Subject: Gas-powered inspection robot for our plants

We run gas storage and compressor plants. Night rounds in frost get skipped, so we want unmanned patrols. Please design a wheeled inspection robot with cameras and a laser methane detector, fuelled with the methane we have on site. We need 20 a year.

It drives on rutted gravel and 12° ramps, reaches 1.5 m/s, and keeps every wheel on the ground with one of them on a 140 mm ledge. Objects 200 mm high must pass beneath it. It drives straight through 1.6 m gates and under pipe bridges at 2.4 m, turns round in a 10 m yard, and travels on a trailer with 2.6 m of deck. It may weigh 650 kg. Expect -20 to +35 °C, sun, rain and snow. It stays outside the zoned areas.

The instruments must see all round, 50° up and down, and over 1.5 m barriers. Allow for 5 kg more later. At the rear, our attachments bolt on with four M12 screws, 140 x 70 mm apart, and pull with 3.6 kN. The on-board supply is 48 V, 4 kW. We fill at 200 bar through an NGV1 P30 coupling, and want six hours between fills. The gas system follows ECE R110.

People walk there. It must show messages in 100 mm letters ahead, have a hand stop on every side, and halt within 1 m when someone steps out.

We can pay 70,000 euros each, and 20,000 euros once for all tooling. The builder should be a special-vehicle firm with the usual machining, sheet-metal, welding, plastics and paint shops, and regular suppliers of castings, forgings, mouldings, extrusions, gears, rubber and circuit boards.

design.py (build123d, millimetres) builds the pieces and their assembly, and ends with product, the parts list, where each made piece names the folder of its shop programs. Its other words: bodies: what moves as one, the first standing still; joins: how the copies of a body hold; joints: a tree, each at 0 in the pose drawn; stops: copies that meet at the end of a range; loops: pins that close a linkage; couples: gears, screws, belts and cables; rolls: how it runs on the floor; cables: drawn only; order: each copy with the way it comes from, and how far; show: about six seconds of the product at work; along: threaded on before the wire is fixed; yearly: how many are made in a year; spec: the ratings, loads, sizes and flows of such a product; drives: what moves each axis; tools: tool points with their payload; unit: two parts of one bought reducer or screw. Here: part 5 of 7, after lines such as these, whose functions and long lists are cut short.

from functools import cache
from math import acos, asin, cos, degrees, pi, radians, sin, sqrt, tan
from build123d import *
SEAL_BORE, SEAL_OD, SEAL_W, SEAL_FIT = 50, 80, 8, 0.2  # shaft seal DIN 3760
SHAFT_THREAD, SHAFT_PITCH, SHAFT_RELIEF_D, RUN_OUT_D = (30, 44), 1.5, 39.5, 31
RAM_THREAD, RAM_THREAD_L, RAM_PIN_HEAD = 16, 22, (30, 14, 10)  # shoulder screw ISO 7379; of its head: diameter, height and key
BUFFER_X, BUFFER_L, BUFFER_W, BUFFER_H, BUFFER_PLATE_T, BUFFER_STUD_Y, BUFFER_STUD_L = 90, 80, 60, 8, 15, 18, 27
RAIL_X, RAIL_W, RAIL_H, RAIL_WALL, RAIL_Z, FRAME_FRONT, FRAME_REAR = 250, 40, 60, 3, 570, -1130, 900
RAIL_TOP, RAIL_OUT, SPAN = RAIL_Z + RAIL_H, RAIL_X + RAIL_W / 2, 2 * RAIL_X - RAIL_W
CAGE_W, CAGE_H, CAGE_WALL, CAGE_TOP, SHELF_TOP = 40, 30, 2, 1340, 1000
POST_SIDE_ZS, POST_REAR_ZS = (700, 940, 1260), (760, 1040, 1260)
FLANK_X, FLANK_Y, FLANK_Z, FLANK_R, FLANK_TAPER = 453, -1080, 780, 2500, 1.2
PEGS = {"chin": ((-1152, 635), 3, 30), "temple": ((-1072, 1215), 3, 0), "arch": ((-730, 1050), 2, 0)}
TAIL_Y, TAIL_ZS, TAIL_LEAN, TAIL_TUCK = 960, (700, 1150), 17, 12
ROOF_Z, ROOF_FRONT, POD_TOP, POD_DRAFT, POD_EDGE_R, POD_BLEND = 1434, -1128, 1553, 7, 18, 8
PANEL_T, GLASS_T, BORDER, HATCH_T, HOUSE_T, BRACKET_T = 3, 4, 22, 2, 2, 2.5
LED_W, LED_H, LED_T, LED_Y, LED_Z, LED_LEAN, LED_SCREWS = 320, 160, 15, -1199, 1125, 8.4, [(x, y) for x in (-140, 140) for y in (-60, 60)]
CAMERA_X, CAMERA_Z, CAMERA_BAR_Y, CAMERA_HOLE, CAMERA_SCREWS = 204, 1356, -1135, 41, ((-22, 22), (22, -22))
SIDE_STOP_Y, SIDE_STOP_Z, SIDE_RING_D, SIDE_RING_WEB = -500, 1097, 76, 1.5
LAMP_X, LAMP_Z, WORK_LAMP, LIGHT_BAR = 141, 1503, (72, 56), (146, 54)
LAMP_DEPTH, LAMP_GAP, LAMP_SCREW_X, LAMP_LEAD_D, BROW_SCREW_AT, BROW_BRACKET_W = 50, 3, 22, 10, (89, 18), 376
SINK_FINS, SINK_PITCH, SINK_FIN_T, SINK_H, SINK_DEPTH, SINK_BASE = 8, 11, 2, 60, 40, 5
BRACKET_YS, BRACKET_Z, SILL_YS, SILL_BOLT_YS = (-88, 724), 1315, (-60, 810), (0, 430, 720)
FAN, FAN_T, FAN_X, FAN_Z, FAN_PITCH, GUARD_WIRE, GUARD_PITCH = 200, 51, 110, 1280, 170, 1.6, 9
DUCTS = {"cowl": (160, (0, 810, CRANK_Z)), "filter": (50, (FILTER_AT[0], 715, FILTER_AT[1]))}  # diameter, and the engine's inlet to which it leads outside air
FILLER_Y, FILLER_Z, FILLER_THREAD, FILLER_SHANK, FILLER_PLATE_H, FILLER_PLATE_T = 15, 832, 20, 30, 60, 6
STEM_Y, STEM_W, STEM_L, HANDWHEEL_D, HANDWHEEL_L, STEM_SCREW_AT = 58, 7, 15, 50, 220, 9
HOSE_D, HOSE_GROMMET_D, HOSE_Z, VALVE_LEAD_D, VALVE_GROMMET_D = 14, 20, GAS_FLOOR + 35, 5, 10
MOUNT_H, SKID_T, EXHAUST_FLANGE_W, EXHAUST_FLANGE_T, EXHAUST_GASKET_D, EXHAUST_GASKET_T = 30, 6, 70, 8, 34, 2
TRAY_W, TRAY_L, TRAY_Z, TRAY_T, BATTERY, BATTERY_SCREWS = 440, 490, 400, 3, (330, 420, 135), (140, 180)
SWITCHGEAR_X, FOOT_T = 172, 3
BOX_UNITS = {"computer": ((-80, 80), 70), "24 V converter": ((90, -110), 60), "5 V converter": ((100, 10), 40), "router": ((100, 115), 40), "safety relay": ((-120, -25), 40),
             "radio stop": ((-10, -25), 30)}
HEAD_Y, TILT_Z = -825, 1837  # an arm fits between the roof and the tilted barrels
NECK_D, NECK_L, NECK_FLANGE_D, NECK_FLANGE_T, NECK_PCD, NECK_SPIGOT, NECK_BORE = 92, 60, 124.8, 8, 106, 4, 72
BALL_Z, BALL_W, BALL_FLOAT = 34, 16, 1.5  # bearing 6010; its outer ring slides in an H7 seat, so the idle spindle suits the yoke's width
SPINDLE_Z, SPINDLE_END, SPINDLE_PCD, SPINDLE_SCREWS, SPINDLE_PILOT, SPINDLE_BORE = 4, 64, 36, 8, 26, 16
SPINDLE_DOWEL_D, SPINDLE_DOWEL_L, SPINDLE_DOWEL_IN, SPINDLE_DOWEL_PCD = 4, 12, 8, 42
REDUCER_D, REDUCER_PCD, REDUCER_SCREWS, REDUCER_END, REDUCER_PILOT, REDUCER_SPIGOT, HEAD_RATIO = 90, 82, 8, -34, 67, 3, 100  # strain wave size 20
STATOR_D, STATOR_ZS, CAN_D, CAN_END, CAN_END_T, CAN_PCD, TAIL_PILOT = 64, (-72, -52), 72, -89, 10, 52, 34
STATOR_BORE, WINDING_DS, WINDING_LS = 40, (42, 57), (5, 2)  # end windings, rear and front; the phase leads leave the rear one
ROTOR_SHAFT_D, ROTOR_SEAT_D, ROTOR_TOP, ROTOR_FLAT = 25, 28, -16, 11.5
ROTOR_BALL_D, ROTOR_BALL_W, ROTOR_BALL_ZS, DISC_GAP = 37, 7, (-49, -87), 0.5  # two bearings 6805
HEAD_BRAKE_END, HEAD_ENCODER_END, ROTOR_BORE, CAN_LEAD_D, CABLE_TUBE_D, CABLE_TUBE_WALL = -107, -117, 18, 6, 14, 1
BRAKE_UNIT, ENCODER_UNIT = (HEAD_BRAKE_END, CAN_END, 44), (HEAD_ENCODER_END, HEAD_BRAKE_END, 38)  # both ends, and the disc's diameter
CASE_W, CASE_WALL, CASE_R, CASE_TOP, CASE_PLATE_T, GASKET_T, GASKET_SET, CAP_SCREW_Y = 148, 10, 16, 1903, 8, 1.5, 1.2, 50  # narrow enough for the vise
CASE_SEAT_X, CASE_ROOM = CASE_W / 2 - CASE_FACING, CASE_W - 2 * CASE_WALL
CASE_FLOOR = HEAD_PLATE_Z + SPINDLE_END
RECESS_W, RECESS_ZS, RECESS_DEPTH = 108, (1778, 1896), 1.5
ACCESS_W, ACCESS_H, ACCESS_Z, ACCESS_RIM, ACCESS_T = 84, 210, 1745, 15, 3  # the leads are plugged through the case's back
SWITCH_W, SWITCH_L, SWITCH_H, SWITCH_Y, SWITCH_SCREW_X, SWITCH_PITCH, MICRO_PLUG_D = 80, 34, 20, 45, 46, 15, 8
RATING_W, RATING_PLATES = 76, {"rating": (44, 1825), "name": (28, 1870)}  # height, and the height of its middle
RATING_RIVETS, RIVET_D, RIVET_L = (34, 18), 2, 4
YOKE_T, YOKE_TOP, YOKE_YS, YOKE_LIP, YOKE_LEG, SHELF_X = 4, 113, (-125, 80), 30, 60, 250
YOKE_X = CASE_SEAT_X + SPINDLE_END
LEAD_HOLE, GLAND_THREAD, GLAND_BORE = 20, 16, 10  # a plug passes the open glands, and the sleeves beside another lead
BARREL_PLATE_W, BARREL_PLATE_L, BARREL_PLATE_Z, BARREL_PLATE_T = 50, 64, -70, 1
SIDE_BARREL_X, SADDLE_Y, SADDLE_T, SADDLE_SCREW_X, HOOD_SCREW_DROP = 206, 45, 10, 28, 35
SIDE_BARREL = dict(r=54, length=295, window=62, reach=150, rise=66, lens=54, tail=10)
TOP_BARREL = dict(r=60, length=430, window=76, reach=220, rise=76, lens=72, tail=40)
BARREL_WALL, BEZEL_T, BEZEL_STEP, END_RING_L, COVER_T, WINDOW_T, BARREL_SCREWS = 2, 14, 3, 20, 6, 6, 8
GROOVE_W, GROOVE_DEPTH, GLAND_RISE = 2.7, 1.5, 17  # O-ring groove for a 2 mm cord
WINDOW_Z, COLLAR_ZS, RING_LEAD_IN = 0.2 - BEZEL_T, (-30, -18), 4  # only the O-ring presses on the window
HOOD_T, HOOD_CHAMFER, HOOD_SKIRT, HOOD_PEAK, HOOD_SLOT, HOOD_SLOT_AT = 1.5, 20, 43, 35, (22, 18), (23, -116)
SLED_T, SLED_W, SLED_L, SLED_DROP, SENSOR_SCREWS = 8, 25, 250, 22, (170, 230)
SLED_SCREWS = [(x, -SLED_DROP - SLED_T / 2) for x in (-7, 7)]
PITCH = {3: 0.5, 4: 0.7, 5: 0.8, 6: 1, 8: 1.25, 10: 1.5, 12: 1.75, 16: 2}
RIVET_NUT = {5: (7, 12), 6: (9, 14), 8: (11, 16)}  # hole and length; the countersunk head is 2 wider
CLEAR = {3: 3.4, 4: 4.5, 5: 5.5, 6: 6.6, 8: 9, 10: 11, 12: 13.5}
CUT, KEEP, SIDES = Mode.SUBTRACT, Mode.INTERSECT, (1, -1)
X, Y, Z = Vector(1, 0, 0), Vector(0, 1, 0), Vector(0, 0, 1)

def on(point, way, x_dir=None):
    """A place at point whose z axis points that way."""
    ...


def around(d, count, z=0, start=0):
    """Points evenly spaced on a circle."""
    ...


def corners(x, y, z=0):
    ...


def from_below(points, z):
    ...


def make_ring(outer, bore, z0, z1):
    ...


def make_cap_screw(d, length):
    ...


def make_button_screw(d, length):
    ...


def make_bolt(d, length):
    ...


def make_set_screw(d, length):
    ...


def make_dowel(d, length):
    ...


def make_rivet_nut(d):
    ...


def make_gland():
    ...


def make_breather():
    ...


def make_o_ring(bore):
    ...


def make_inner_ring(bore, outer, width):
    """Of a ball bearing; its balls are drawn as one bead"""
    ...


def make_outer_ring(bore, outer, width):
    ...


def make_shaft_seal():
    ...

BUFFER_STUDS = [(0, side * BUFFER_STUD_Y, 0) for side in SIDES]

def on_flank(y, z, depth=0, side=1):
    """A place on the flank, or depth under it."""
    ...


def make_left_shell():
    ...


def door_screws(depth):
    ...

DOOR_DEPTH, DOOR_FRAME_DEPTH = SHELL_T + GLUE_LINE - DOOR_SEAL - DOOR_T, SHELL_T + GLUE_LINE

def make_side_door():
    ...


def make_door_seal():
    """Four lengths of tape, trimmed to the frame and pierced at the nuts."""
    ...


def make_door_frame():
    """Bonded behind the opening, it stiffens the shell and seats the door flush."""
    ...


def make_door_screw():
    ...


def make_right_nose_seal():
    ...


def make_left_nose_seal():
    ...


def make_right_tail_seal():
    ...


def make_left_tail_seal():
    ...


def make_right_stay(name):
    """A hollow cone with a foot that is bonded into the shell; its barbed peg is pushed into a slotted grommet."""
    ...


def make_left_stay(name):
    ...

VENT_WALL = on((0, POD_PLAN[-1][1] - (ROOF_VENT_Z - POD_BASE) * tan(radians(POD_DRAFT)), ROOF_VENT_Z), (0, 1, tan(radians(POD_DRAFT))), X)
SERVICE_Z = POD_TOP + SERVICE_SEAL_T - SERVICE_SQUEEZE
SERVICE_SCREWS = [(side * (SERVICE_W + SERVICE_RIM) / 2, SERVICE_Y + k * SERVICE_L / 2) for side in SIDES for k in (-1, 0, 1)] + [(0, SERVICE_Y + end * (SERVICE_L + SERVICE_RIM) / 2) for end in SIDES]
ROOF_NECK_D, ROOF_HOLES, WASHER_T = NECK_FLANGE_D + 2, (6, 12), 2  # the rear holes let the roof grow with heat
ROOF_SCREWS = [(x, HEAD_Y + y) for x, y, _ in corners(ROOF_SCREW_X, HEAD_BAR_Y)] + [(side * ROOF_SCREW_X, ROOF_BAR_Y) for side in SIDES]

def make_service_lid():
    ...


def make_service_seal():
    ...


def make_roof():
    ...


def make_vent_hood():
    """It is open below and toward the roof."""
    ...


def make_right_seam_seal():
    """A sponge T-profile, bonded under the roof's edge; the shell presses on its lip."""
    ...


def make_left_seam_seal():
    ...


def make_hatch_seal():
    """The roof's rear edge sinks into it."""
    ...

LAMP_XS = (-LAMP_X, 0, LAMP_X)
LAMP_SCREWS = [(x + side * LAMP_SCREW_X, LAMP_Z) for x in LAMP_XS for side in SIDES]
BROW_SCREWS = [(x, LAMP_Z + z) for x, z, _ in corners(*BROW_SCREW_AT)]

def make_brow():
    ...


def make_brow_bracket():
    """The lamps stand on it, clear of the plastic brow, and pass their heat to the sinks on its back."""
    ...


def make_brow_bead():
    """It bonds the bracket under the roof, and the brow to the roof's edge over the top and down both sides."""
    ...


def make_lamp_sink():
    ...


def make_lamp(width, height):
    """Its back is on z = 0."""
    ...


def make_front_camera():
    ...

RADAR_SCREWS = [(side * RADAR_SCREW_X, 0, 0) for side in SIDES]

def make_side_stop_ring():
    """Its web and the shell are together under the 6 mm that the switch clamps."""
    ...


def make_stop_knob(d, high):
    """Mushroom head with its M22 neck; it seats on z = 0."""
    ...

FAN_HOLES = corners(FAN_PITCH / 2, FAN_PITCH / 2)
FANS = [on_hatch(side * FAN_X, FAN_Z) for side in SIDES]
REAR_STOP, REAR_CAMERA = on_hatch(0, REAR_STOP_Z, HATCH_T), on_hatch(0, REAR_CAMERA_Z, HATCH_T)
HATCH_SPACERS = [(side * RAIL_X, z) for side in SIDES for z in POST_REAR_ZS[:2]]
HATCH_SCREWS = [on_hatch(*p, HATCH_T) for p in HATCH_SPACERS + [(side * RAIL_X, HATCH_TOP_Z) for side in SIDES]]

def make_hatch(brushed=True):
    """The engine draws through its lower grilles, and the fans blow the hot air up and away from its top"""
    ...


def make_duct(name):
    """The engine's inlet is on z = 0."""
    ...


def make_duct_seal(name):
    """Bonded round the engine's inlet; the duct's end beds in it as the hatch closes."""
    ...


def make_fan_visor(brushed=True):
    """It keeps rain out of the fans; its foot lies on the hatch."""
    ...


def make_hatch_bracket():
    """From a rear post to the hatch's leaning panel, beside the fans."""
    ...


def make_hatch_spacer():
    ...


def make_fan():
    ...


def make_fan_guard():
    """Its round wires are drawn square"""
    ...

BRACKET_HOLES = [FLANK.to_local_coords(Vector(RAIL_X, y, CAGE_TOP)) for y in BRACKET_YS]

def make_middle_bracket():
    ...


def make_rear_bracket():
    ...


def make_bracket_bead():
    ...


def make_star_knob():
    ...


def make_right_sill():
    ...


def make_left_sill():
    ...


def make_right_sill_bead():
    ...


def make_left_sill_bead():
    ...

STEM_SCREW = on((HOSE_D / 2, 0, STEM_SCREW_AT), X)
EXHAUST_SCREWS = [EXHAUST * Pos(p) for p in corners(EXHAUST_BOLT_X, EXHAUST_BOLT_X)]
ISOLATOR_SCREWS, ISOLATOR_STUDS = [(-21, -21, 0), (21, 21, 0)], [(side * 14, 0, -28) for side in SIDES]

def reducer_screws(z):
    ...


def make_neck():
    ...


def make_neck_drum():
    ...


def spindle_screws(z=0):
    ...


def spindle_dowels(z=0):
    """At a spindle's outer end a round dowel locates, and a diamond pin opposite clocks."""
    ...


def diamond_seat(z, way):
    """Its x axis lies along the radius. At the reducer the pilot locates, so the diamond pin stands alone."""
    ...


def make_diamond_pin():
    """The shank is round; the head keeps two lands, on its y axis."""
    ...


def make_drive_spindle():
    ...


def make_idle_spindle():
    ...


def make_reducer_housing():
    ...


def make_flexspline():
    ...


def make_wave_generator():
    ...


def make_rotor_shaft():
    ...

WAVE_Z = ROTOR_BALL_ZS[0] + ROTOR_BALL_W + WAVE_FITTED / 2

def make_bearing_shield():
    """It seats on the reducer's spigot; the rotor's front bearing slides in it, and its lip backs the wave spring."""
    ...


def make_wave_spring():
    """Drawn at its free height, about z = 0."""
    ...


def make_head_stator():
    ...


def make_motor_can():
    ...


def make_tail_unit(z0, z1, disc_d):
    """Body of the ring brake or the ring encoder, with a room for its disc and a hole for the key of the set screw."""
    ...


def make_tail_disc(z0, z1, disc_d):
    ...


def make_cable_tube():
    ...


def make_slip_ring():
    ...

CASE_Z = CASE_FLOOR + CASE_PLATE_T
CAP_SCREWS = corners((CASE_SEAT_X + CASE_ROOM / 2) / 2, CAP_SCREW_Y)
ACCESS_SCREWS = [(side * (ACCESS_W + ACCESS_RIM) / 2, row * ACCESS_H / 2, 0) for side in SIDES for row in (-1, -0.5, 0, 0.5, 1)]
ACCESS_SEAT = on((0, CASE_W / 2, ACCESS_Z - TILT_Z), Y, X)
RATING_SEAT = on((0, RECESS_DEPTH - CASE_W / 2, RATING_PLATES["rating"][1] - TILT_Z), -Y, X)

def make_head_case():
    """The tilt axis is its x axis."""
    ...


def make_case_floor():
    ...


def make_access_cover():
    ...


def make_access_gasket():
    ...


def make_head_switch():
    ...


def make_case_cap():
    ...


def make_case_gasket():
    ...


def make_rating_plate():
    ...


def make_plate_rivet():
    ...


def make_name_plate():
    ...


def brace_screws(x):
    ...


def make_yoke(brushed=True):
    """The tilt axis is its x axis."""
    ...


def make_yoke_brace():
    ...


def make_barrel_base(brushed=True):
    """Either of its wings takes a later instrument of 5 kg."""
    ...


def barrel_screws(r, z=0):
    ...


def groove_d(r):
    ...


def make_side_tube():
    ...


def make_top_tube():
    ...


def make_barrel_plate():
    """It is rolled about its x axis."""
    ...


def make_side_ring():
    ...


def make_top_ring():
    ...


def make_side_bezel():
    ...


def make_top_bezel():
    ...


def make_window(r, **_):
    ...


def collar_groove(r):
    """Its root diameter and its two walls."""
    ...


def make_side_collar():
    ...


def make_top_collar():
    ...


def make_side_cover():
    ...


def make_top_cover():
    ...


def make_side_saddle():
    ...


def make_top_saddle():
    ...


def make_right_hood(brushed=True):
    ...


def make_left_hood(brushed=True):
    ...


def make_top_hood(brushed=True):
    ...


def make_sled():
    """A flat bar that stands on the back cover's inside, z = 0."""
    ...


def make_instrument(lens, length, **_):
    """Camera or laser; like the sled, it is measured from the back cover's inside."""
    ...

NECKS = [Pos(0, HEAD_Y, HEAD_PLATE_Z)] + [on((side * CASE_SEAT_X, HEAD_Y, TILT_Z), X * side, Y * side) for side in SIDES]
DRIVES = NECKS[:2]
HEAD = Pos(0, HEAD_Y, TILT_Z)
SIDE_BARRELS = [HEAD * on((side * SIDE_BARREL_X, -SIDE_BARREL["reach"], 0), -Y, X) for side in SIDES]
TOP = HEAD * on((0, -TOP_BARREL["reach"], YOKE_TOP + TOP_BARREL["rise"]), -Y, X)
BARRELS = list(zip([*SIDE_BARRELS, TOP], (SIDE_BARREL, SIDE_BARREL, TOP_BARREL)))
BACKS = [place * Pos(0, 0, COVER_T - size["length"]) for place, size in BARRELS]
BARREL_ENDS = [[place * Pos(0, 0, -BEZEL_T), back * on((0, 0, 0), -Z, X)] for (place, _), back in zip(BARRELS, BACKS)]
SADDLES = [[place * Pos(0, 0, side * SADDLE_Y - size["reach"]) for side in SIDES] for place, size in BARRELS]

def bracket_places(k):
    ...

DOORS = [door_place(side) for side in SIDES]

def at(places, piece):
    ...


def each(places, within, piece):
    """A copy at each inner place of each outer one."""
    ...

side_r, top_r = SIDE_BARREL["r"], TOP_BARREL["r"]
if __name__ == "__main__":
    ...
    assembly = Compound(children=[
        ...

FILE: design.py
        Pos() * make_left_shell(),  # Left shell-1
        Pos() * make_right_stay("chin"),  # Right chin stay-1
        Pos() * make_left_stay("chin"),  # Left chin stay-1
        Pos() * make_right_stay("temple"),  # Right temple stay-1
        Pos() * make_left_stay("temple"),  # Left temple stay-1
        Pos() * make_right_stay("arch"),  # Right arch stay-1
        Pos() * make_left_stay("arch"),  # Left arch stay-1
        Pos() * make_right_nose_seal(),  # Right nose seal-1
        Pos() * make_left_nose_seal(),  # Left nose seal-1
        Pos() * make_right_tail_seal(),  # Right tail seal-1
        Pos() * make_left_tail_seal(),  # Left tail seal-1
        *at(DOORS, make_door_frame()),  # Door frame
        *each(DOORS, door_screws(DOOR_FRAME_DEPTH), make_rivet_nut(5)),  # Door nut
        *at(DOORS, make_door_seal()),  # Door seal
        *at(DOORS, make_side_door()),  # Side door
        *each(DOORS, door_screws(DOOR_DEPTH), make_door_screw()),  # Door screw
        *at(bracket_places(0), make_middle_bracket()),  # Middle bracket
        *at(bracket_places(1), make_rear_bracket()),  # Rear bracket
        *at([bracket_places(k)[shell] * Pos(FLANK_R - hole.X, 0) for shell in (0, 1) for k, hole in enumerate(BRACKET_HOLES)], make_bracket_bead()),  # Bracket bead
        *at([(side * RAIL_X, y, CAGE_TOP + BRACKET_T) for side in SIDES for y in BRACKET_YS], make_ring(18, CLEAR[5], 0, WASHER_T)),  # Shell washer
        *at([(side * RAIL_X, y, CAGE_TOP + BRACKET_T + WASHER_T) for side in SIDES for y in BRACKET_YS], make_star_knob()),  # Shell knob
        Pos() * make_right_sill(),  # Right sill-1
        Pos() * make_left_sill(),  # Left sill-1
        Pos() * make_right_sill_bead(),  # Right sill bead-1
        Pos() * make_left_sill_bead(),  # Left sill bead-1
        *at(from_below([(side * RAIL_X, y) for side in SIDES for y in SILL_BOLT_YS], RAIL_TOP), make_rivet_nut(8)),  # Sill nut
        *at(from_below([(side * RAIL_X, y) for side in SIDES for y in SILL_BOLT_YS], RAIL_Z), make_bolt(8, 75)),  # Sill bolt
        *at([on_flank(SIDE_STOP_Y, SIDE_STOP_Z, 0, side) for side in SIDES], make_side_stop_ring()),  # Side stop ring
        *at([on_flank(SIDE_STOP_Y, SIDE_STOP_Z, -SIDE_RING_WEB, side) for side in SIDES], make_stop_knob(56, 28)),  # Side stop button
        Pos() * make_roof(),  # Roof-1
        Pos() * make_right_seam_seal(),  # Right seam seal-1
        Pos() * make_left_seam_seal(),  # Left seam seal-1
        VENT_WALL * Pos(0, 0, 0.05) * make_vent_hood(),  # Vent hood-1
        *at([(*p, POD_TOP) for p in ROOF_SCREWS], make_ring(18, CLEAR[5], 0, WASHER_T)),  # Roof washer
        *at([(*p, POD_TOP + WASHER_T) for p in ROOF_SCREWS], make_button_screw(5, 12)),  # Roof screw
        *at([(*p, POD_TOP) for p in SERVICE_SCREWS], make_rivet_nut(5)),  # Service nut
        Pos(0, 0, POD_TOP) * make_service_seal(),  # Service seal-1
        Pos(0, 0, SERVICE_Z) * make_service_lid(),  # Service lid-1
        *at([(*p, SERVICE_Z + GLASS_T) for p in SERVICE_SCREWS], make_button_screw(5, 16)),  # Service screw
        Pos() * make_brow(),  # Brow-1
        Pos() * make_brow_bracket(),  # Brow bracket-1
        Pos() * make_brow_bead(),  # Brow bead-1
        *at([on((x, ROOF_FRONT + BRACKET_T, z), Y) for x, z in BROW_SCREWS], make_button_screw(4, 12)),  # Brow screw
        *at([on((side * LAMP_X, ROOF_FRONT, LAMP_Z), -Y, X) for side in SIDES], make_lamp(*WORK_LAMP)),  # Work lamp
        on((0, ROOF_FRONT, LAMP_Z), -Y, X) * make_lamp(*LIGHT_BAR),  # Light bar-1
        *at([on((x, ROOF_FRONT + BRACKET_T, LAMP_Z), Y, X) for x in LAMP_XS], make_lamp_sink()),  # Lamp sink
        *at([on((x, ROOF_FRONT + BRACKET_T + SINK_BASE, z), Y) for x, z in LAMP_SCREWS], make_cap_screw(4, 16)),  # Lamp screw
        Pos() * make_hatch(),  # Hatch-1
        Pos() * make_hatch_seal(),  # Hatch seal-1
        *at([on((x, FRAME_REAR, z), Y) for x, z in HATCH_SPACERS], make_hatch_spacer()),  # Hatch spacer
        *at([(side * RAIL_X, 0, 0) for side in SIDES], make_hatch_bracket()),  # Hatch bracket
        *at(HATCH_SCREWS + [on((side * RAIL_X, FRAME_REAR + BRACKET_T, POST_REAR_ZS[2]), Y) for side in SIDES], make_button_screw(5, 10)),  # Hatch screw

        *at(FANS, make_fan()),  # Fan
        *each(FANS, [(0, 0, HATCH_T)], make_fan_guard()),  # Fan guard
        *each(FANS, [(x, y, HATCH_T + GUARD_WIRE) for x, y, _ in FAN_HOLES], make_button_screw(4, 12)),  # Fan screw
        Pos() * make_fan_visor(),  # Fan visor-1
        on(DUCTS["cowl"][1], Y) * make_duct("cowl"),  # Cowl duct-1
        on(DUCTS["cowl"][1], Y) * make_duct_seal("cowl"),  # Cowl seal-1
        on(DUCTS["filter"][1], Y) * make_duct("filter"),  # Intake duct-1
        on(DUCTS["filter"][1], Y) * make_duct_seal("filter"),  # Intake seal-1
        REAR_STOP * make_side_stop_ring(),  # Rear stop ring-1
        REAR_STOP * Pos(0, 0, SIDE_RING_WEB) * make_stop_knob(56, 28),  # Rear stop button-1
        REAR_CAMERA * make_front_camera(),  # Rear camera-1

        *at(NECKS, make_neck()),  # Neck
        *each(NECKS, around(NECK_PCD, 4, NECK_FLANGE_T, 45), make_cap_screw(6, 16)),  # Neck screw
        *each(NECKS, [(0, 0, BALL_Z)], make_outer_ring(SEAL_BORE, SEAL_OD, BALL_W)),  # Head bearing outer
        *each(NECKS, [(0, 0, BALL_Z)], make_inner_ring(SEAL_BORE, SEAL_OD, BALL_W)),  # Head bearing inner
        *each(NECKS, [(0, 0, BALL_Z + BALL_W + BALL_FLOAT)], make_shaft_seal()),  # Head seal
        *at(NECKS[1:], make_neck_drum()),  # Neck drum
        *at(DRIVES, make_drive_spindle()),  # Drive spindle
        *each(DRIVES, spindle_dowels(SPINDLE_END - SPINDLE_DOWEL_IN)[:1], make_dowel(SPINDLE_DOWEL_D, SPINDLE_DOWEL_L)),  # Spindle dowel
        *each(DRIVES, [diamond_seat(SPINDLE_Z + SPINDLE_DOWEL_IN, -Z), diamond_seat(SPINDLE_END - SPINDLE_DOWEL_IN, Z)], make_diamond_pin()),  # Diamond pin
        NECKS[2] * make_idle_spindle(),  # Idle spindle-1
        *at(DRIVES, make_reducer_housing()),  # Reducer housing
        *at(DRIVES, make_flexspline()),  # Reducer output
        *at(DRIVES, make_wave_generator()),  # Wave generator
        *at(DRIVES, make_rotor_shaft()),  # Rotor shaft
        *each(DRIVES, [(0, 0, z) for z in ROTOR_BALL_ZS], make_outer_ring(ROTOR_SHAFT_D, ROTOR_BALL_D, ROTOR_BALL_W)),  # Rotor bearing outer
        *each(DRIVES, [(0, 0, z) for z in ROTOR_BALL_ZS], make_inner_ring(ROTOR_SHAFT_D, ROTOR_BALL_D, ROTOR_BALL_W)),  # Rotor bearing inner
        *at(DRIVES, make_bearing_shield()),  # Bearing shield
        *each(DRIVES, [(0, 0, WAVE_Z)], make_wave_spring()),  # Wave spring
        *at(DRIVES, make_ring(STATOR_BORE - 1, ROTOR_SEAT_D, *STATOR_ZS)),  # Head rotor
        *at(DRIVES, make_head_stator()),  # Head stator
        *at(DRIVES, make_motor_can()),  # Motor can
        *each(DRIVES, [on(p, -Z) for p in reducer_screws(REDUCER_END - 6)], make_cap_screw(4, 45)),  # Reducer screw
        *at(DRIVES, make_tail_unit(*BRAKE_UNIT)),  # Head brake
        *at(DRIVES, make_tail_disc(*BRAKE_UNIT)),  # Brake disc
        *at(DRIVES, make_tail_unit(*ENCODER_UNIT)),  # Head servo drive
        *at(DRIVES, make_tail_disc(*ENCODER_UNIT)),  # Encoder disc
        *each(DRIVES, [on((ROTOR_FLAT + 6, 0, (z0 + z1) / 2), X) for z0, z1, _ in (BRAKE_UNIT, ENCODER_UNIT)], make_set_screw(3, 6)),  # Disc screw
        *each(DRIVES[:1], from_below(around(CAN_PCD, 3, 0, 30), HEAD_ENCODER_END - 3), make_cap_screw(3, 40)),  # Slip ring screw
        *each(DRIVES[1:], from_below(around(CAN_PCD, 3, 0, 30), HEAD_ENCODER_END), make_cap_screw(3, 35)),  # Brake screw
        *at(DRIVES, make_cable_tube()),  # Cable tube
        NECKS[0] * make_slip_ring(),  # Slip ring-1
        NECKS[0] * make_ring(CABLE_TUBE_D - 2.04, 0, HEAD_ENCODER_END - 39.9, HEAD_ENCODER_END + 8),  # Slip ring rotor-1
        Pos(0, HEAD_Y, CASE_FLOOR) * make_case_floor(),  # Case floor-1
        HEAD * make_head_case(),  # Head case-1
        *each(NECKS[:1], spindle_screws(SPINDLE_END + CASE_PLATE_T), make_cap_screw(5, 80)),  # Pan screw
        Pos(0, HEAD_Y + SWITCH_Y, CASE_Z) * make_head_switch(),  # Head switch-1
        *at([(side * SWITCH_SCREW_X, HEAD_Y + SWITCH_Y, CASE_Z + FOOT_T) for side in SIDES], make_button_screw(4, 10)),  # Switch screw
        HEAD * ACCESS_SEAT * make_access_gasket(),  # Access gasket-1
        HEAD * ACCESS_SEAT * Pos(0, 0, GASKET_SET) * make_access_cover(),  # Access cover-1
        *each([HEAD * ACCESS_SEAT * Pos(0, 0, GASKET_SET + ACCESS_T)], ACCESS_SCREWS, make_button_screw(4, 12)),  # Access screw
        Pos(0, HEAD_Y, CASE_TOP) * make_case_gasket(),  # Case gasket-1
        Pos(0, HEAD_Y, CASE_TOP + GASKET_SET) * make_case_cap(),  # Case cap-1
        *at([(x, HEAD_Y + y, CASE_TOP + GASKET_SET + COVER_T) for x, y, _ in CAP_SCREWS], make_button_screw(4, 16)),  # Cap screw
        HEAD * RATING_SEAT * make_rating_plate(),  # Rating plate-1
        *each([HEAD * RATING_SEAT], corners(*RATING_RIVETS, HOOD_T), make_plate_rivet()),  # Plate rivet
        on((0, HEAD_Y - CASE_W / 2 + RECESS_DEPTH, RATING_PLATES["name"][1]), -Y, X) * make_name_plate(),  # Name plate-1
        HEAD * make_yoke(),  # Yoke-1
        HEAD * make_yoke_brace(),  # Yoke brace-1
        *each([HEAD], brace_screws(YOKE_X + YOKE_T), make_cap_screw(5, 16)),  # Brace screw
        HEAD * Pos(0, 0, YOKE_TOP) * make_barrel_base(),  # Barrel base-1
        *each(NECKS[1:2], spindle_screws(SPINDLE_END + YOKE_T), make_cap_screw(5, 75)),  # Tilt screw
        *each(NECKS[2:], spindle_screws(SPINDLE_END + YOKE_T), make_cap_screw(5, 12)),  # Idle screw
        *at(NECKS[1:], make_ring(LEAD_HOLE + 1, SPINDLE_BORE, SPINDLE_END, SIDE_BARREL_X - side_r - CASE_SEAT_X + 5)),  # Lead sleeve
        *at([place * Rot(0, 0, turn) for place, turn in zip(SIDE_BARRELS, (180, 0))], make_side_tube()),  # Side tube
        TOP * make_top_tube(),  # Top tube-1
        TOP * Pos(0, 0, BARREL_PLATE_Z) * Rot(0, 90, 0) * make_barrel_plate(),  # Barrel plate-1
        *at(BARREL_ENDS[0] + BARREL_ENDS[1], make_side_ring()),  # Side ring
        *at(BARREL_ENDS[2], make_top_ring()),  # Top ring
        *each(BARREL_ENDS[0] + BARREL_ENDS[1], [(0, 0, 1 - GROOVE_DEPTH)], make_o_ring(groove_d(side_r) - 2)),  # Side O-ring
        *each(BARREL_ENDS[2], [(0, 0, 1 - GROOVE_DEPTH)], make_o_ring(groove_d(top_r) - 2)),  # Top O-ring
        *at(SADDLES[0] + SADDLES[1], make_side_saddle()),  # Side saddle
        *at(SADDLES[2], make_top_saddle()),  # Top saddle
        *at(SIDE_BARRELS, make_side_bezel()),  # Side bezel
        TOP * make_top_bezel(),  # Top bezel-1
        SIDE_BARRELS[0] * make_window(**SIDE_BARREL),  # Zoom window-1
        SIDE_BARRELS[1] * make_window(**SIDE_BARREL),  # Thermal window-1
        TOP * make_window(**TOP_BARREL),  # Laser window-1
        *at([place * Pos(p) for place, size in BARRELS for p in barrel_screws(size["r"], -BEZEL_STEP)], make_button_screw(4, 20)),  # Bezel screw
        *each(BACKS[:2], [(0, 0, -COVER_T)], make_side_cover()),  # Side cover
        BACKS[2] * Pos(0, 0, -COVER_T) * make_top_cover(),  # Top cover-1
        *at([back * p for back, (_, size) in zip(BACKS, BARRELS) for p in from_below(barrel_screws(size["r"]), -COVER_T)], make_button_screw(4, 16)),  # Cover screw
        *at(BACKS, make_sled()),  # Sled
        *each(BACKS, from_below(SLED_SCREWS, -COVER_T), make_button_screw(4, 16)),  # Sled screw
        BACKS[0] * make_instrument(**SIDE_BARREL),  # Zoom camera-1
        BACKS[1] * make_instrument(**SIDE_BARREL),  # Thermal camera-1
        BACKS[2] * make_instrument(**TOP_BARREL),  # Methane laser-1
        *at(SIDE_BARRELS, make_side_collar()),  # Side collar
        TOP * make_top_collar(),  # Top collar-1
        *each(SIDE_BARRELS, [(0, 0, sum(COLLAR_ZS) / 2)], make_o_ring(collar_groove(side_r)[0])),  # Side collar ring
        TOP * Pos(0, 0, sum(COLLAR_ZS) / 2) * make_o_ring(collar_groove(top_r)[0]),  # Top collar ring-1
        *each(BACKS, [on((0, -SLED_DROP - SLED_T, z), -Y) for z in SENSOR_SCREWS], make_button_screw(4, 16)),  # Instrument screw
        *each(BACKS[:1], from_below([(0, GLAND_RISE)], -COVER_T), make_breather()),  # Breather
        *each(BACKS[1:], from_below([(0, GLAND_RISE)], -COVER_T), make_gland()),  # Gland
        SIDE_BARRELS[0] * make_right_hood(),  # Right hood-1
        SIDE_BARRELS[1] * make_left_hood(),  # Left hood-1
        TOP * make_top_hood(),  # Top hood-1
        *at([seat * on((side * (size["r"] + 1 + HOOD_T), -HOOD_SCREW_DROP, 0), X * side) for seats, (_, size) in zip(SADDLES, BARRELS) for side in SIDES for seat in seats], make_button_screw(4, 8)),  # Hood screw
        *each(SADDLES[0] + SADDLES[1], [on((side * SADDLE_SCREW_X, -SIDE_BARREL["rise"] - YOKE_T, 0), -Y) for side in SIDES], make_button_screw(6, 12)),  # Saddle screw
        *each(SADDLES[2], [on((side * SADDLE_SCREW_X, -TOP_BARREL["rise"] - YOKE_T, 0), -Y) for side in SIDES], make_button_screw(6, 16)),  # Base screw
    ])


# ================================================================ product
def made(material, finish, *names):
    return {name: {"folder": name.lower().replace(" ", "_"), "material": material, "finish": finish} for name in names}


def unit(what, *parts):
    """A bought unit and its parts: name, material, finish, grams and, if screws go into it, its threads."""
    return {name: {"bought": what, "material": material, "finish": finish, "grams": grams, **({"threads": more[0]} if more else {})} for name, material, finish, grams, *more in parts}


def threads(d, points, reach, male=False, pitch=None):
    starts = [Vector(p) for p in points]
    return [{"male": male, "d": d, "pitch": pitch or PITCH[d], "from": tuple(p), "to": tuple(p + reach)} for p in starts]


def foot_threads(name):
    return threads(4, [(side * BOX_UNITS[name][1], 0, 0) for side in SIDES], Z * 10)


def disc_thread(z0, z1, disc_d):
    return threads(3, [(ROTOR_SHAFT_D / 2, 0, (z0 + z1) / 2)], X * (disc_d - ROTOR_SHAFT_D) / 2)


def named(piece, *numbers):
    return [f"{piece}-{n}" for n in numbers]


def batch(piece, count, k=0):
    """The k-th set of count copies."""
    return named(piece, *range(k * count + 1, (k + 1) * count + 1))


def nth(k, *pieces):
    return [f"{piece}-{k + 1}" for piece in pieces]


def put(copies, way=None, travel=150):
    copies = [copies] if isinstance(copies, str) else copies
    return {"put": copies} if way is None else {"put": copies, "from": tuple(way), "travel": travel}


def led(copies, *moves):
    return {**put(copies), "path": [tuple(move) for move in moves]}


def group(name, *steps):
    return {"group": name, "steps": list(steps)}


def joined(how, first, others):
    return [[a, b, how] for a in ([first] if isinstance(first, str) else first) for b in ([others] if isinstance(others, str) else others)]


def paired(how, first, second):
    return [[a, b, how] for a, b in zip(first, second, strict=True)]


STEEL, STAINLESS, SHEET, ALLOY = "mild steel S235", "stainless steel 304", "aluminium 5052-H32", "aluminium 6061-T6"
BLUE, BLACK, MATT, YELLOW = "#2b96d6 paint", "#1b1c1f paint", "#33353a paint", "#f2c014 plastic"
# Screws from M8 up are class 8.8, zinc plated, and the reducers' are 12.9; the others are A2-70. All without a lock nut or a ribbed head are set with threadlocker.
SCREWS = {
    "ISO4762 M3x8": ["Board screw", "Camera screw"], "ISO4762 M3x10": ["LED screw"], "ISO4762 M3x35": ["Brake screw"], "ISO4762 M3x40": ["Slip ring screw"],
    "ISO4762 M4x16": ["Lamp screw", "Box unit screw"], "ISO4026 M3x6": ["Disc screw"], "ISO4026 M4x4": ["Stem screw"],
    "ISO4762 M5x12": ["Idle screw"], "ISO4762 M5x16": ["Brace screw"], "ISO4762 M5x75": ["Tilt screw"], "ISO4762 M5x80": ["Pan screw"], "ISO4762 M6x16": ["Neck screw"],
    "ISO7380 M4x8": ["Sensor screw", "Hood screw"], "ISO7380 M4x10": ["Radar screw", "Switch screw"], "ISO7380 M4x12": ["Access screw", "Brow screw", "Fan screw"],
    "ISO7380 M4x16": ["Cap screw", "Cover screw", "Instrument screw"], "ISO7380 M4x20": ["Bezel screw"], "ISO7380 M5x10": ["Box screw", "Face screw", "House screw", "Hatch screw", "Bulkhead screw"],
    "ISO7380 M5x12": ["Deck unit screw", "Gas lid screw", "Lid screw", "Roof screw", "Isolator screw"], "ISO7380 M5x16": ["Service screw", "Gas box screw"],
    "ISO7380 M6x12": ["Battery screw", "Tray screw", "Saddle screw"], "ISO7380 M6x16": ["Base screw"], "ISO2338 4x12": ["Spindle dowel"],
}
PLATED = {
    "ISO4762 M4x45": ["Reducer screw"], "ISO4762 M8x16": ["Engine screw"], "ISO4762 M8x20": ["Pin screw"], "ISO4762 M8x25": ["Kingpin screw"], "ISO4762 M10x40": ["Hub screw"], "ISO10642 M8x25": ["Housing screw"],
    "ISO4017 M8x75": ["Sill bolt", "Mount bolt"], "ISO4017 M8x80": ["Deck bolt"], "ISO4017 M8x180": ["Strap bolt"], "ISO4017 M12x20": ["Wheel bolt"], "ISO7089 M8": ["Mount washer"],
    "ISO4035 M12": ["Jam nut"], "ISO4035 M16": ["Ram pin nut"], "ISO7040 M8": ["Lock nut M8", "Strap nut", "Buffer nut"], "ISO7040 M12": ["Tie rod nut"], "ISO2338 8x28": ["Hub dowel"],
    "STANDOFF M3x8": ["Board standoff"], "GLAND M16": ["Gland"],
}
SENSOR_THREADS = threads(4, [(0, -SLED_DROP, z) for z in SENSOR_SCREWS], Y * 10)
LAMP_THREADS = threads(4, [(side * LAMP_SCREW_X, 0, 0) for side in SIDES], Z * 12)
KNOB_THREAD = threads(22, [(0, 0, 0)], Z * -18, True, 1)
# Flange sealant closes the hubs, necks, spindles, the roof round the neck, brow and lamps on their bracket, the filler, the gas box's screws and the sensors on the hatch, and is not drawn
PIECES = {
    **made(STEEL, BLACK, "Rail", "Cross member", "Pivot member", "Deck bearer", "Crush sleeve", "Pivot tower", "Buffer plate", "Pivot cheek", "Rear bridge", "Bridge web", "Implement plate", "Post", "Top rail", "Cage bar", "Mast", "Head plate",
           "Roof plate", "Axle beam", "Beam cap", "Axle boss", "Ram lug", "Knuckle foot", "Knuckle gusset", "Hub plate", "Tie rod"),
    **made("steel C45", "blackened steel", "Kingpin", "Kingpin cap", "Swing pin", "Wheel shaft"),
    **made("steel C45", "steel", "Bearing spacer"),
    **made("phosphor bronze", "bronze", "Bush"),
    **made(ALLOY, BLACK, "Hub housing", "Yoke brace"),
    **made(ALLOY, "aluminium", "Motor can", "Bearing shield", "Side collar", "Top collar", "Sled", "Cradle", "Strap", "Vent stack", "Stack cowl"),
    **made(SHEET, "aluminium", "Deck", "Control box", "Control box end", "Control lid", "Gas box", "Gas box front", "Gas box back", "Gas box lid", "Filler plate", "Middle bracket", "Rear bracket", "Brow bracket",
           "Bulkhead", "Upper bulkhead", "Hatch bracket"),
    **made(SHEET, BLACK, "Battery tray", "Face cheek", "Face frame", "Display carrier", "Camera bar", "Radar bar", "Wheel house", "Arch liner", "Right sill", "Left sill", "Barrel base"),
    **made(SHEET, MATT, "Lower panel", "Hatch", "Fan visor"),
    **made(ALLOY, MATT, "Cowl duct", "Intake duct"),
    **made("ASA", BLUE, "Right shell", "Left shell", "Roof", "Service lid", "Brow", "Side door"),
    **made("PA12", "black plastic", *[f"{side} {name} stay" for name in PEGS for side in ("Right", "Left")]),
    **made("PA12", BLUE, "Vent hood"),
    **made("ASA", "#222327 plastic", "Face surround", "Door frame"),
    **made("ASA", "#3c3f45 plastic", "Face strip"),
    **made("acrylic", "#15171c clear", "Face window"),
    **made("acrylic", "#2c2f3a clear", "Camera window"),
    **made(ALLOY, "#f2c014 paint", "Front stop ring"), **made("PA12", "#f2c014 paint", "Side stop ring"),
    "Rear stop ring": {"folder": "side_stop_ring", "material": "PA12", "finish": "#f2c014 paint"},
    **made("PA12", BLACK, "Stop well"),
    **made("rubber EPDM", "black rubber", "Case gasket", "Access gasket"),
    **made("foam", "black rubber", "Service seal", "Control seal", "Gas box seal", "Dome seal", "Cowl seal", "Intake seal"),
    **made("PA6", "black plastic", "Cable tube"),
    **made("FR4", "green", "Stop board"),
    **made(STAINLESS, "stainless steel", "Gas pipe", "Relief pipe", "Exhaust pipe", "Exhaust flange", "Tail pipe", "Exhaust stay", "Neck", "Neck drum", "Drive spindle", "Idle spindle", "Rotor shaft", "Head case", "Case floor", "Case cap",
           "Access cover", "Rating plate", "Name plate", "Barrel plate", "Yoke", "Side tube", "Top tube", "Side ring", "Top ring", "Side saddle", "Top saddle", "Side bezel", "Top bezel",
           "Side cover", "Top cover", "Right hood", "Left hood", "Top hood"),
    **{name: {"bought": what, "finish": finish} for table, finish in ((SCREWS, "stainless steel"), (PLATED, "zinc steel")) for what, names in table.items() for name in names},
    **{f"{kind} {what}": {"bought": f"ORING {bore}x2", "material": "rubber EPDM"}
       for kind, r in (("Side", SIDE_BARREL["r"]), ("Top", TOP_BARREL["r"])) for what, bore in (("O-ring", groove_d(r) - 2), ("collar ring", collar_groove(r)[0]))},
    **unit("tractor wheel 5.50F x 20, 5 x 139.7, with tubeless tyre 7.50-20 R-1", ("Tyre", "rubber NR", "#232426 rubber", 19000), ("Rim", STEEL, BLUE, 15000)),
    **unit("cup of taper roller bearing 30208", ("Bearing cup", "bearing steel 100Cr6", "steel", 140)),
    **unit("cone of taper roller bearing 30208, with its rollers", ("Bearing cone", "bearing steel 100Cr6", "steel", 280)),
    **unit("shaft seal DIN 3760 50 x 80 x 8", ("Hub seal", "rubber NBR", "black rubber", 30), ("Head seal", "rubber NBR", "black rubber", 30)),
    **unit("self-locking bearing nut KM8, M40 x 1.5", ("Lock nut", "steel C45", "steel", 85, threads(40, [(0, 0, 0)], Z * -9, pitch=SHAFT_PITCH))),
    **unit("brushless gear motor 48 V 1 kW 3000 rpm, planetary gearbox 80:1 with splined hollow output, spring brake, 1024-line encoder, IP65",
           ("Wheel gearbox", "steel C45", BLACK, 5000), ("Gearbox shaft", "alloy steel 42CrMo4", "steel", 2600), ("Wheel motor", ALLOY, BLACK, 2300),
           ("Wheel motor rotor", "steel C45", "steel", 1000), ("Wheel brake", "steel C45", "zinc steel", 700), ("Wheel encoder", "PA6-GF30", "black plastic", 120)),
    **unit("ball screw actuator 24 V 120 W, 2.5 kN rated, 4 kN peak, 80 mm stroke between end stops, with end switches, spherical eyes, brake, absolute sensor and CAN driver, IP66", ("Steering ram", ALLOY, BLACK, 3200), ("Steering ram rod", STAINLESS, "chrome", 1000)),
    **unit("rod end SA12 with a wide ball, M12 male", ("Rod end", "steel C45", "zinc steel", 70, threads(12, [(-20, 0, 0)], X * -34, True)), ("Rod end ball", "bearing steel 100Cr6", "steel", 25)),
    **unit("hexagon bolt ISO 4014 M12 x 60", ("Tie rod pin", "bolt steel 23MnB4", "zinc steel", 68, threads(12, [(0, 0, -30)], Z * -30, True))),
    **unit("shoulder screw ISO 7379 20 x 30, M16", ("Ram pin", "alloy steel 42CrMo4", "blackened steel", 175, threads(RAM_THREAD, [(0, 0, 0)], Z * -RAM_THREAD_L, True))),
    **unit("hardened washer EN 14399-6, 13 x 24 x 3", ("Tie washer", "steel C45", "zinc steel", 7)),
    **unit("grease nipple DIN 71412 A M6", ("Grease nipple", "free-cutting steel 11SMnPb30", "zinc steel", 3, threads(6, [(0, 0, 0)], Z * -5.5, True))),
    **unit("polyurethane pad 80 x 60 x 8, 90 Shore A, on a steel back with two M8 studs", ("Swing buffer", "TPU", "black rubber", 130, threads(8, BUFFER_STUDS, Z * BUFFER_STUD_L, True))),
    **unit("rubber mount 40 x 30, M8 female both ends", ("Engine mount", "rubber NR", "black rubber", 80, threads(8, [(0, 0, 0)], Z * 12) + threads(8, [(0, 0, MOUNT_H)], Z * -12))),
    **unit("grommet 40 x 32 for 3 mm sheet", ("Deck grommet", "rubber EPDM", "black rubber", 5)),
    **unit("grommet 40 x 32 for 2 mm sheet", ("House grommet", "rubber EPDM", "black rubber", 5), ("Bulkhead grommet", "rubber EPDM", "black rubber", 5)),
    **unit("grommet 20 x 16 for 3 mm sheet", ("Radar grommet", "rubber EPDM", "black rubber", 2)), **unit("grommet 20 x 16 for 2 mm sheet", ("Hatch grommet", "rubber EPDM", "black rubber", 2)),
    **unit("oval panel grommet 36 x 22 for a 14 mm peg and 3 mm sheet, 80 N to pull out", ("Cheek grommet", "rubber EPDM", "black rubber", 4)),
    **unit("oval panel grommet 36 x 22 for a 14 mm peg and 2 mm sheet, 80 N to pull out", ("Arch grommet", "rubber EPDM", "black rubber", 4)),
    **unit("cable entry grommet 40 with seven membranes for leads of 3 to 6 mm, IP66", ("Box grommet", "rubber EPDM", "black rubber", 10)),
    **unit("sealing grommet 20 x 14", ("Hose grommet", "rubber NBR", "black rubber", 2), ("Spindle grommet", "rubber NBR", "black rubber", 2)),
    **unit("sealing grommet 10 x 5", ("Valve grommet", "rubber NBR", "black rubber", 1)),
    **unit("sealing grommet 48 x 40", ("Stack grommet", "rubber EPDM", "black rubber", 8)),
    **unit("blow-off cap for 12 mm tube", ("Relief cap", "rubber NBR", "black rubber", 1)),
    **unit("solid EPDM strip 20 x 6, 70 Shore A, 370 long", ("Strap lining", "rubber EPDM", "black rubber", 52)),
    **unit("solid EPDM strip 20 x 6, 70 Shore A, 190 long", ("Cradle lining", "rubber EPDM", "black rubber", 27)),
    **unit("EPDM sponge T-profile, self-adhesive", ("Right seam seal", "foam", "black rubber", 110), ("Left seam seal", "foam", "black rubber", 110)),
    **unit("EPDM sponge wedge profile, self-adhesive", ("Face seal", "foam", "black rubber", 40)),
    **unit("EPDM sponge strip, self-adhesive", ("Hatch seal", "foam", "black rubber", 60)),
    **unit("EPDM sponge tape 25 x 2, self-adhesive", ("Door seal", "foam", "black rubber", 14)),
    **unit("EPDM lip profile 30 x 3, self-adhesive", *[(f"{side} {end} seal", "rubber EPDM", "black rubber", 130) for end in ("nose", "tail") for side in ("Right", "Left")]),
    **unit("elastic polyurethane adhesive", ("Right sill bead", "TPU", "black rubber", 140), ("Left sill bead", "TPU", "black rubber", 140), ("Bracket bead", "TPU", "black rubber", 15), ("Brow bead", "TPU", BLUE, 100)),
    **unit("star knob DIN 6336, 25 with M5 x 15 stud and locking patch", ("Shell knob", STAINLESS, "stainless steel", 32, threads(5, [(0, 0, 0)], Z * -15, True))),
    **unit("captive knurled screw DIN 653, M5 x 14, with locking patch", ("Door screw", STAINLESS, "stainless steel", 12, threads(5, [(0, 0, 0)], Z * -14, True))),
    **unit("rubber sleeve 21 x 16", ("Lead sleeve", "rubber EPDM", "black rubber", 3)),
    **unit("methane generator set 48 V 4 kW, electric start, with a charger that holds the voltage, CAN control, ignition input and shielded silencer",
           ("Generator set", "aluminium A380", "dark grey paint", 44000, threads(6, [seat.position for seat in EXHAUST_SCREWS], Y * -14))),
    **unit("composite methane cylinder 22 l, 200 bar", ("Gas cylinder", ALLOY, "#b3261e paint", 14000, threads(25, [(0, 0, 0)], Z * -25, pitch=2))),
    **unit("cylinder valve ECE R110, M25 x 2, with manual shut-off, excess-flow valve, 24 V 8 W solenoid, filling port with check valve, pressure sender and a thermal relief with piped outlet",
           ("Cylinder valve", "brass CW617N", "brass", 1200, threads(25, [(0, 0, 0)], Z * -22, True, 2))),
    **unit("valve extension spindle 14 x 220 with handwheel, for a 7 mm square stem", ("Valve handwheel", ALLOY, "#b3261e paint", 140, threads(4, [STEM_SCREW.position], X * (STEM_W - HOSE_D) / 2))),
    **unit("two-stage methane regulator 200 bar with filter", ("Gas regulator", ALLOY, "aluminium", 1200)),
    **unit("bulkhead filling receptacle NGV1 P30 with check valve", ("Gas filler", STAINLESS, "stainless steel", 220, threads(FILLER_THREAD, [(0, 0, 0)], Z * -FILLER_SHANK, True, 1.5))),
    **unit("bulkhead nut M20 x 1.5", ("Filler nut", STAINLESS, "stainless steel", 20, threads(FILLER_THREAD, [(0, 0, 0)], Z * 8, pitch=1.5))),
    **unit("filled copper sealing ring DIN 7603 C, 28 x 34 x 2.5", ("Exhaust gasket", "copper", "copper", 3)),  # drawn as crushed
    **unit("heat-resistant socket screw M6 x 20 with a ribbed locking head", ("Exhaust screw", STAINLESS, "stainless steel", 7, threads(6, [(0, 0, 0)], Z * -20, True))),
    **unit("exhaust bellows 28 x 148 with weld cuffs", ("Exhaust bellows", STAINLESS, "stainless steel", 110)),
    **unit("spark arrester for 28 mm pipe, EN 1834, with a screen that comes out", ("Spark arrester", STAINLESS, "stainless steel", 150)),
    **unit("glass-fibre exhaust wrap 650 C, faced with aluminium foil, with steel ties", ("Exhaust lagging", "fabric", "aluminium", 220)),
    **unit("battery isolator 48 V 250 A with a removable key and an early-break auxiliary contact, IP67", ("Isolator", "PA6-GF30", "#b3261e plastic", 190, threads(5, ISOLATOR_SCREWS, Z * -10))),
    **unit("satellite, mobile and 868 MHz antenna, self-adhesive", ("Antenna", "ABS", "black plastic", 80)),
    **unit("low-temperature LiFePO4 battery 48 V 3 kWh 200 A that warms its cells before it charges, with protection, thermistor and one port for charge and load, IP65", ("Battery", STEEL, "dark grey paint", 29000, threads(6, corners(*BATTERY_SCREWS), Z * 12))),
    **unit("two-channel brushless controller 48 V 2 x 60 A with brake outputs, brake chopper, safe torque off and CAN, IP65", ("Wheel controller", ALLOY, "aluminium", 1400)),
    **unit("brake resistor 1.5 ohm, 500 W class, in an aluminium case with thermal switch, IP65", ("Brake resistor", ALLOY, "aluminium", 1200)),
    **unit("sealed contactor 48 V 200 A with mirror contact, coil 24 V 4 W, IP67", ("Contactor", "PA6-GF30", "black plastic", 430)),
    **unit("precharge resistor 10 ohm, 100 W class, in an aluminium case with thermal cut-out, IP65", ("Precharge resistor", ALLOY, "aluminium", 160)),
    **unit("sealed relay 48 V 20 A with a 2.5 A time-lag fuse, coil 24 V 1.5 W, IP67", ("Precharge relay", "PA6-GF30", "black plastic", 90)),
    **unit("sealed bus bar 250 A with six terminals, IP65", ("Bus bar", "PA6-GF30", "black plastic", 180)),
    **unit("fuse box 58 V with 200 A, 100 A and 20 A fuses, IP65", ("Main fuse", "PA6-GF30", "black plastic", 300)),
    **unit("configurable two-channel safety relay 24 V 3 W, PL e, with cross-fault detection, monitored reset, feedback loop, inputs for two protective fields and a watchdog",
           ("Safety relay", "PA6-GF30", YELLOW, 240, foot_threads("safety relay"))),
    **unit("radio stop receiver 868 MHz, 24 V 2 W, PL d, with two contacts that open on the hand-held's stop or a lost link", ("Radio stop", "PA6-GF30", YELLOW, 130, foot_threads("radio stop"))),
    **unit("safety radar 60 GHz, 24 V 2 W, PL d, 120 degrees wide, 5 m, with two safe outputs that chain, IP67", ("Safety radar", "PA6-GF30", "black plastic", 170, threads(4, RADAR_SCREWS, Z * 10))),
    **unit("heat sink 332 x 280 x 30, 0.1 K/W, drilled, with two fans 24 V 3 W, IP68", ("Box sink", ALLOY, "aluminium", 2540), ("Box fan", "PBT-GF30", "black plastic", 180)),
    **unit("fanless computer 24 V 40 W, cooled through its base, with CAN and inertial unit", ("Computer", ALLOY, BLACK, 1300, foot_threads("computer"))),
    **unit("DC converter 48 V to 24 V 25 A with an electronic breaker on each output", ("Converter 24 V", ALLOY, "aluminium", 700, foot_threads("24 V converter"))),
    **unit("DC converter 48 V to 24 V 30 A with input fuse, enable input and three 10 A electronic breakers, IP67", ("Drive converter", ALLOY, "aluminium", 850)),
    **unit("DC converter 24 V to 5 V 20 A with LED driver card", ("Converter 5 V", ALLOY, "aluminium", 300, foot_threads("5 V converter"))),
    **unit("mobile router 24 V 10 W with satellite receiver and an Ethernet switch that passes power on to its ports", ("Router", ALLOY, "aluminium", 300, foot_threads("router"))),
    **unit("five-port Ethernet switch 24 V 2 W that passes power on to its ports", ("Head switch", ALLOY, BLACK, 70)),
    **unit("methane sensor 24 V 1 W with two alarm contacts that open at 20% of the explosive limit or on a fault", ("Methane sensor", "ABS", "grey plastic", 70)),
    **unit("LED matrix module 320 x 160, 4 mm pitch, 5 V 20 W, IP65", ("LED module", "PC", "#111318 plastic", 450, threads(3, [(*p, 0) for p in LED_SCREWS], Z * 8))),
    **unit("wide-angle network camera 24 V 3 W, fed by its data lead, IP67",
           *[(name, ALLOY, "#8d9096 paint", 160, threads(3, [(*p, 0) for p in CAMERA_SCREWS], Z * 7)) for name in ("Front camera", "Rear camera")]),
    **unit("latching stop button 22 mm, head 88", ("Front stop button", "PC", YELLOW, 90, KNOB_THREAD)),

    **unit("latching stop button 22 mm, head 56", ("Side stop button", "PC", YELLOW, 45, KNOB_THREAD), ("Rear stop button", "PC", YELLOW, 45, KNOB_THREAD)),
    **unit("contact block 2 NC 24 V 6 A with M22 collar", ("Stop contacts", "PA6-GF30", "black plastic", 45, threads(22, [(0, 0, 0)], Z * -17, pitch=1))),
    **unit("push button 12 mm, 24 V, IP67", ("Panel button", "PA6-GF30", "#26272b plastic", 6, threads(12, [(0, 0, 0)], Z * -10, True, 1))),
    **{name: {"bought": f"blind rivet nut M{d}, knurled, countersunk head", "material": "mild steel S235", "finish": "zinc steel", "grams": d - 3, "threads": threads(d, [(0, 0, 0)], Z * -RIVET_NUT[d][1])}
       for name, d in (("Face nut", 5), ("House nut", 5), ("Hatch nut", 5), ("Shell nut", 5), ("Box nut", 5), ("Lid nut", 5), ("Gas lid nut", 5), ("Deck nut", 5), ("Service nut", 5),
                       ("Bulkhead nut", 5), ("Door nut", 5), ("Bearer nut", 5), ("Tray nut", 6), ("Sill nut", 8))},
    **unit("washer ISO 7094 M5, 5.5 x 18 x 2", ("Roof washer", STAINLESS, "stainless steel", 4), ("Shell washer", STAINLESS, "stainless steel", 4)),
    **unit("panel nut M12 x 1", ("Button nut", "brass C360", "nickel", 2, threads(12, [(0, 0, 0)], Z * 3, pitch=1))),
    **unit("pressure equalising vent M16 x 1.5", ("Breather", STAINLESS, "stainless steel", 24, threads(GLAND_THREAD, [(0, 0, 0)], Z * -8, True, 1.5))),
    **unit("LED work lamp 24 V 18 W", ("Work lamp", ALLOY, "#fbfff0 plastic", 190, LAMP_THREADS)),
    **unit("LED light bar 24 V 24 W", ("Light bar", ALLOY, "#ffffff plastic", 340, LAMP_THREADS)),
    **unit("finned heat sink 79 x 60 x 40, 3.3 K/W, drilled", ("Lamp sink", ALLOY, "aluminium", 150)),
    **unit("fan 200 x 51, 24 V 30 W, 700 m3/h, with finger guard, IP68", ("Fan", "aluminium A380", BLACK, 1000, threads(4, FAN_HOLES, Z * -10))),
    **unit("wire guard 200, holes 170 apart", ("Fan guard", STEEL, BLACK, 70)),
    **unit("hexagon spacer M5 x 60, male and female", ("Hatch spacer", STAINLESS, "stainless steel", 38, threads(5, [(0, 0, 0)], Z * -8, True) + threads(5, [(0, 0, TAIL_Y - FRAME_REAR)], Z * -12))),
    **unit("ball bearing 6010-2RS, 50 x 80 x 16", ("Head bearing outer", "bearing steel 100Cr6", "steel", 150), ("Head bearing inner", "bearing steel 100Cr6", "steel", 110)),
    **unit("ball bearing 6805-2Z, 25 x 37 x 7", ("Rotor bearing outer", "bearing steel 100Cr6", "steel", 13), ("Rotor bearing inner", "bearing steel 100Cr6", "steel", 9)),
    "Wave spring": {"bought": "wave spring 36.6 x 31.6 x 0.6 for a 37 mm bearing, 150 N at 1.5 mm", "material": "spring steel", "finish": "steel", "grams": 1.3, "flexible": True},
    **unit("hollow strain wave reducer size 20, 100:1, with cross roller bearing", ("Reducer housing", "steel C45", "steel", 620),
           ("Reducer output", "alloy steel 42CrMo4", "steel", 420, threads(5, spindle_screws(SPINDLE_Z), Z * -15)), ("Wave generator", "steel C45", "steel", 170)),
    **unit("frameless servo motor 64 x 20, 24 V 60 W, 0.55 Nm", ("Head stator", "electrical steel M270-35A", "copper", 260), ("Head rotor", "steel C45", "steel", 100)),
    **unit("spring-applied ring brake 24 V 6 W, 1 Nm", ("Head brake", "steel C45", "zinc steel", 170), ("Brake disc", "steel C45", "steel", 60, disc_thread(*BRAKE_UNIT))),
    **unit("ring servo drive 24 V 8 A with Ethernet and absolute multi-turn encoder", ("Head servo drive", ALLOY, BLACK, 45), ("Encoder disc", ALLOY, "aluminium", 10, disc_thread(*ENCODER_UNIT))),
    **unit("capsule slip ring, 4 x 10 A and Ethernet", ("Slip ring", ALLOY, BLACK, 70), ("Slip ring rotor", "PA6-GF30", "black plastic", 12)),
    **unit("tempered window 80 x 6", ("Zoom window", "glass", "#161a24 glass", 75)),
    **unit("germanium window 80 x 6, hard-carbon coated", ("Thermal window", "glass", "#161a24 glass", 160)),
    **unit("sealing screw M4 x 16, button head with O-ring", ("Sled screw", STAINLESS, "stainless steel", 2, threads(4, [(0, 0, 0)], Z * -16, True))),
    **unit("diamond locating pin 4 x 12, press-fit shank, relieved head 3.98 x 4", ("Diamond pin", STAINLESS, "stainless steel", 1)),
    **unit("round head grooved pin ISO 8746, 2 x 4", ("Plate rivet", STAINLESS, "stainless steel", 0.2)),
    **unit("coated tempered window 92 x 6", ("Laser window", "glass", "#2f7d64 glass", 100)),
    **unit("zoom camera module 1080p, 24 V 6 W", ("Zoom camera", ALLOY, BLACK, 330, SENSOR_THREADS)),
    **unit("thermal camera module 384 x 288, 24 V 3 W", ("Thermal camera", ALLOY, BLACK, 300, SENSOR_THREADS)),
    **unit("laser methane detector module, 24 V 10 W", ("Methane laser", ALLOY, BLACK, 1100, SENSOR_THREADS)),
}

WHEELS = ["front right wheel", "front left wheel", "rear right wheel", "rear left wheel"]
CARRIERS = ["right knuckle", "left knuckle", "frame", "frame"]
ROTORS = ["pan rotor", "tilt rotor"]
# the barrels, right, left and top: tube, end rings, O-rings, saddles, bezel, window, cover, instrument, hood, collar
BARREL_PARTS = [
    *[(f"Side tube-{k + 1}", batch("Side ring", 2, k), batch("Side O-ring", 2, k), batch("Side saddle", 2, k), f"Side bezel-{k + 1}", f"{kind} window-1", f"Side cover-{k + 1}",
       f"{kind} camera-1", shade, f"Side collar-{k + 1}") for k, (kind, shade) in enumerate((("Zoom", "Right hood-1"), ("Thermal", "Left hood-1")))],
    ("Top tube-1", batch("Top ring", 2), batch("Top O-ring", 2), batch("Top saddle", 2), "Top bezel-1", "Laser window-1", "Top cover-1", "Methane laser-1", "Top hood-1", "Top collar-1"),
]
COLLAR_RINGS = [*batch("Side collar ring", 2), "Top collar ring-1"]
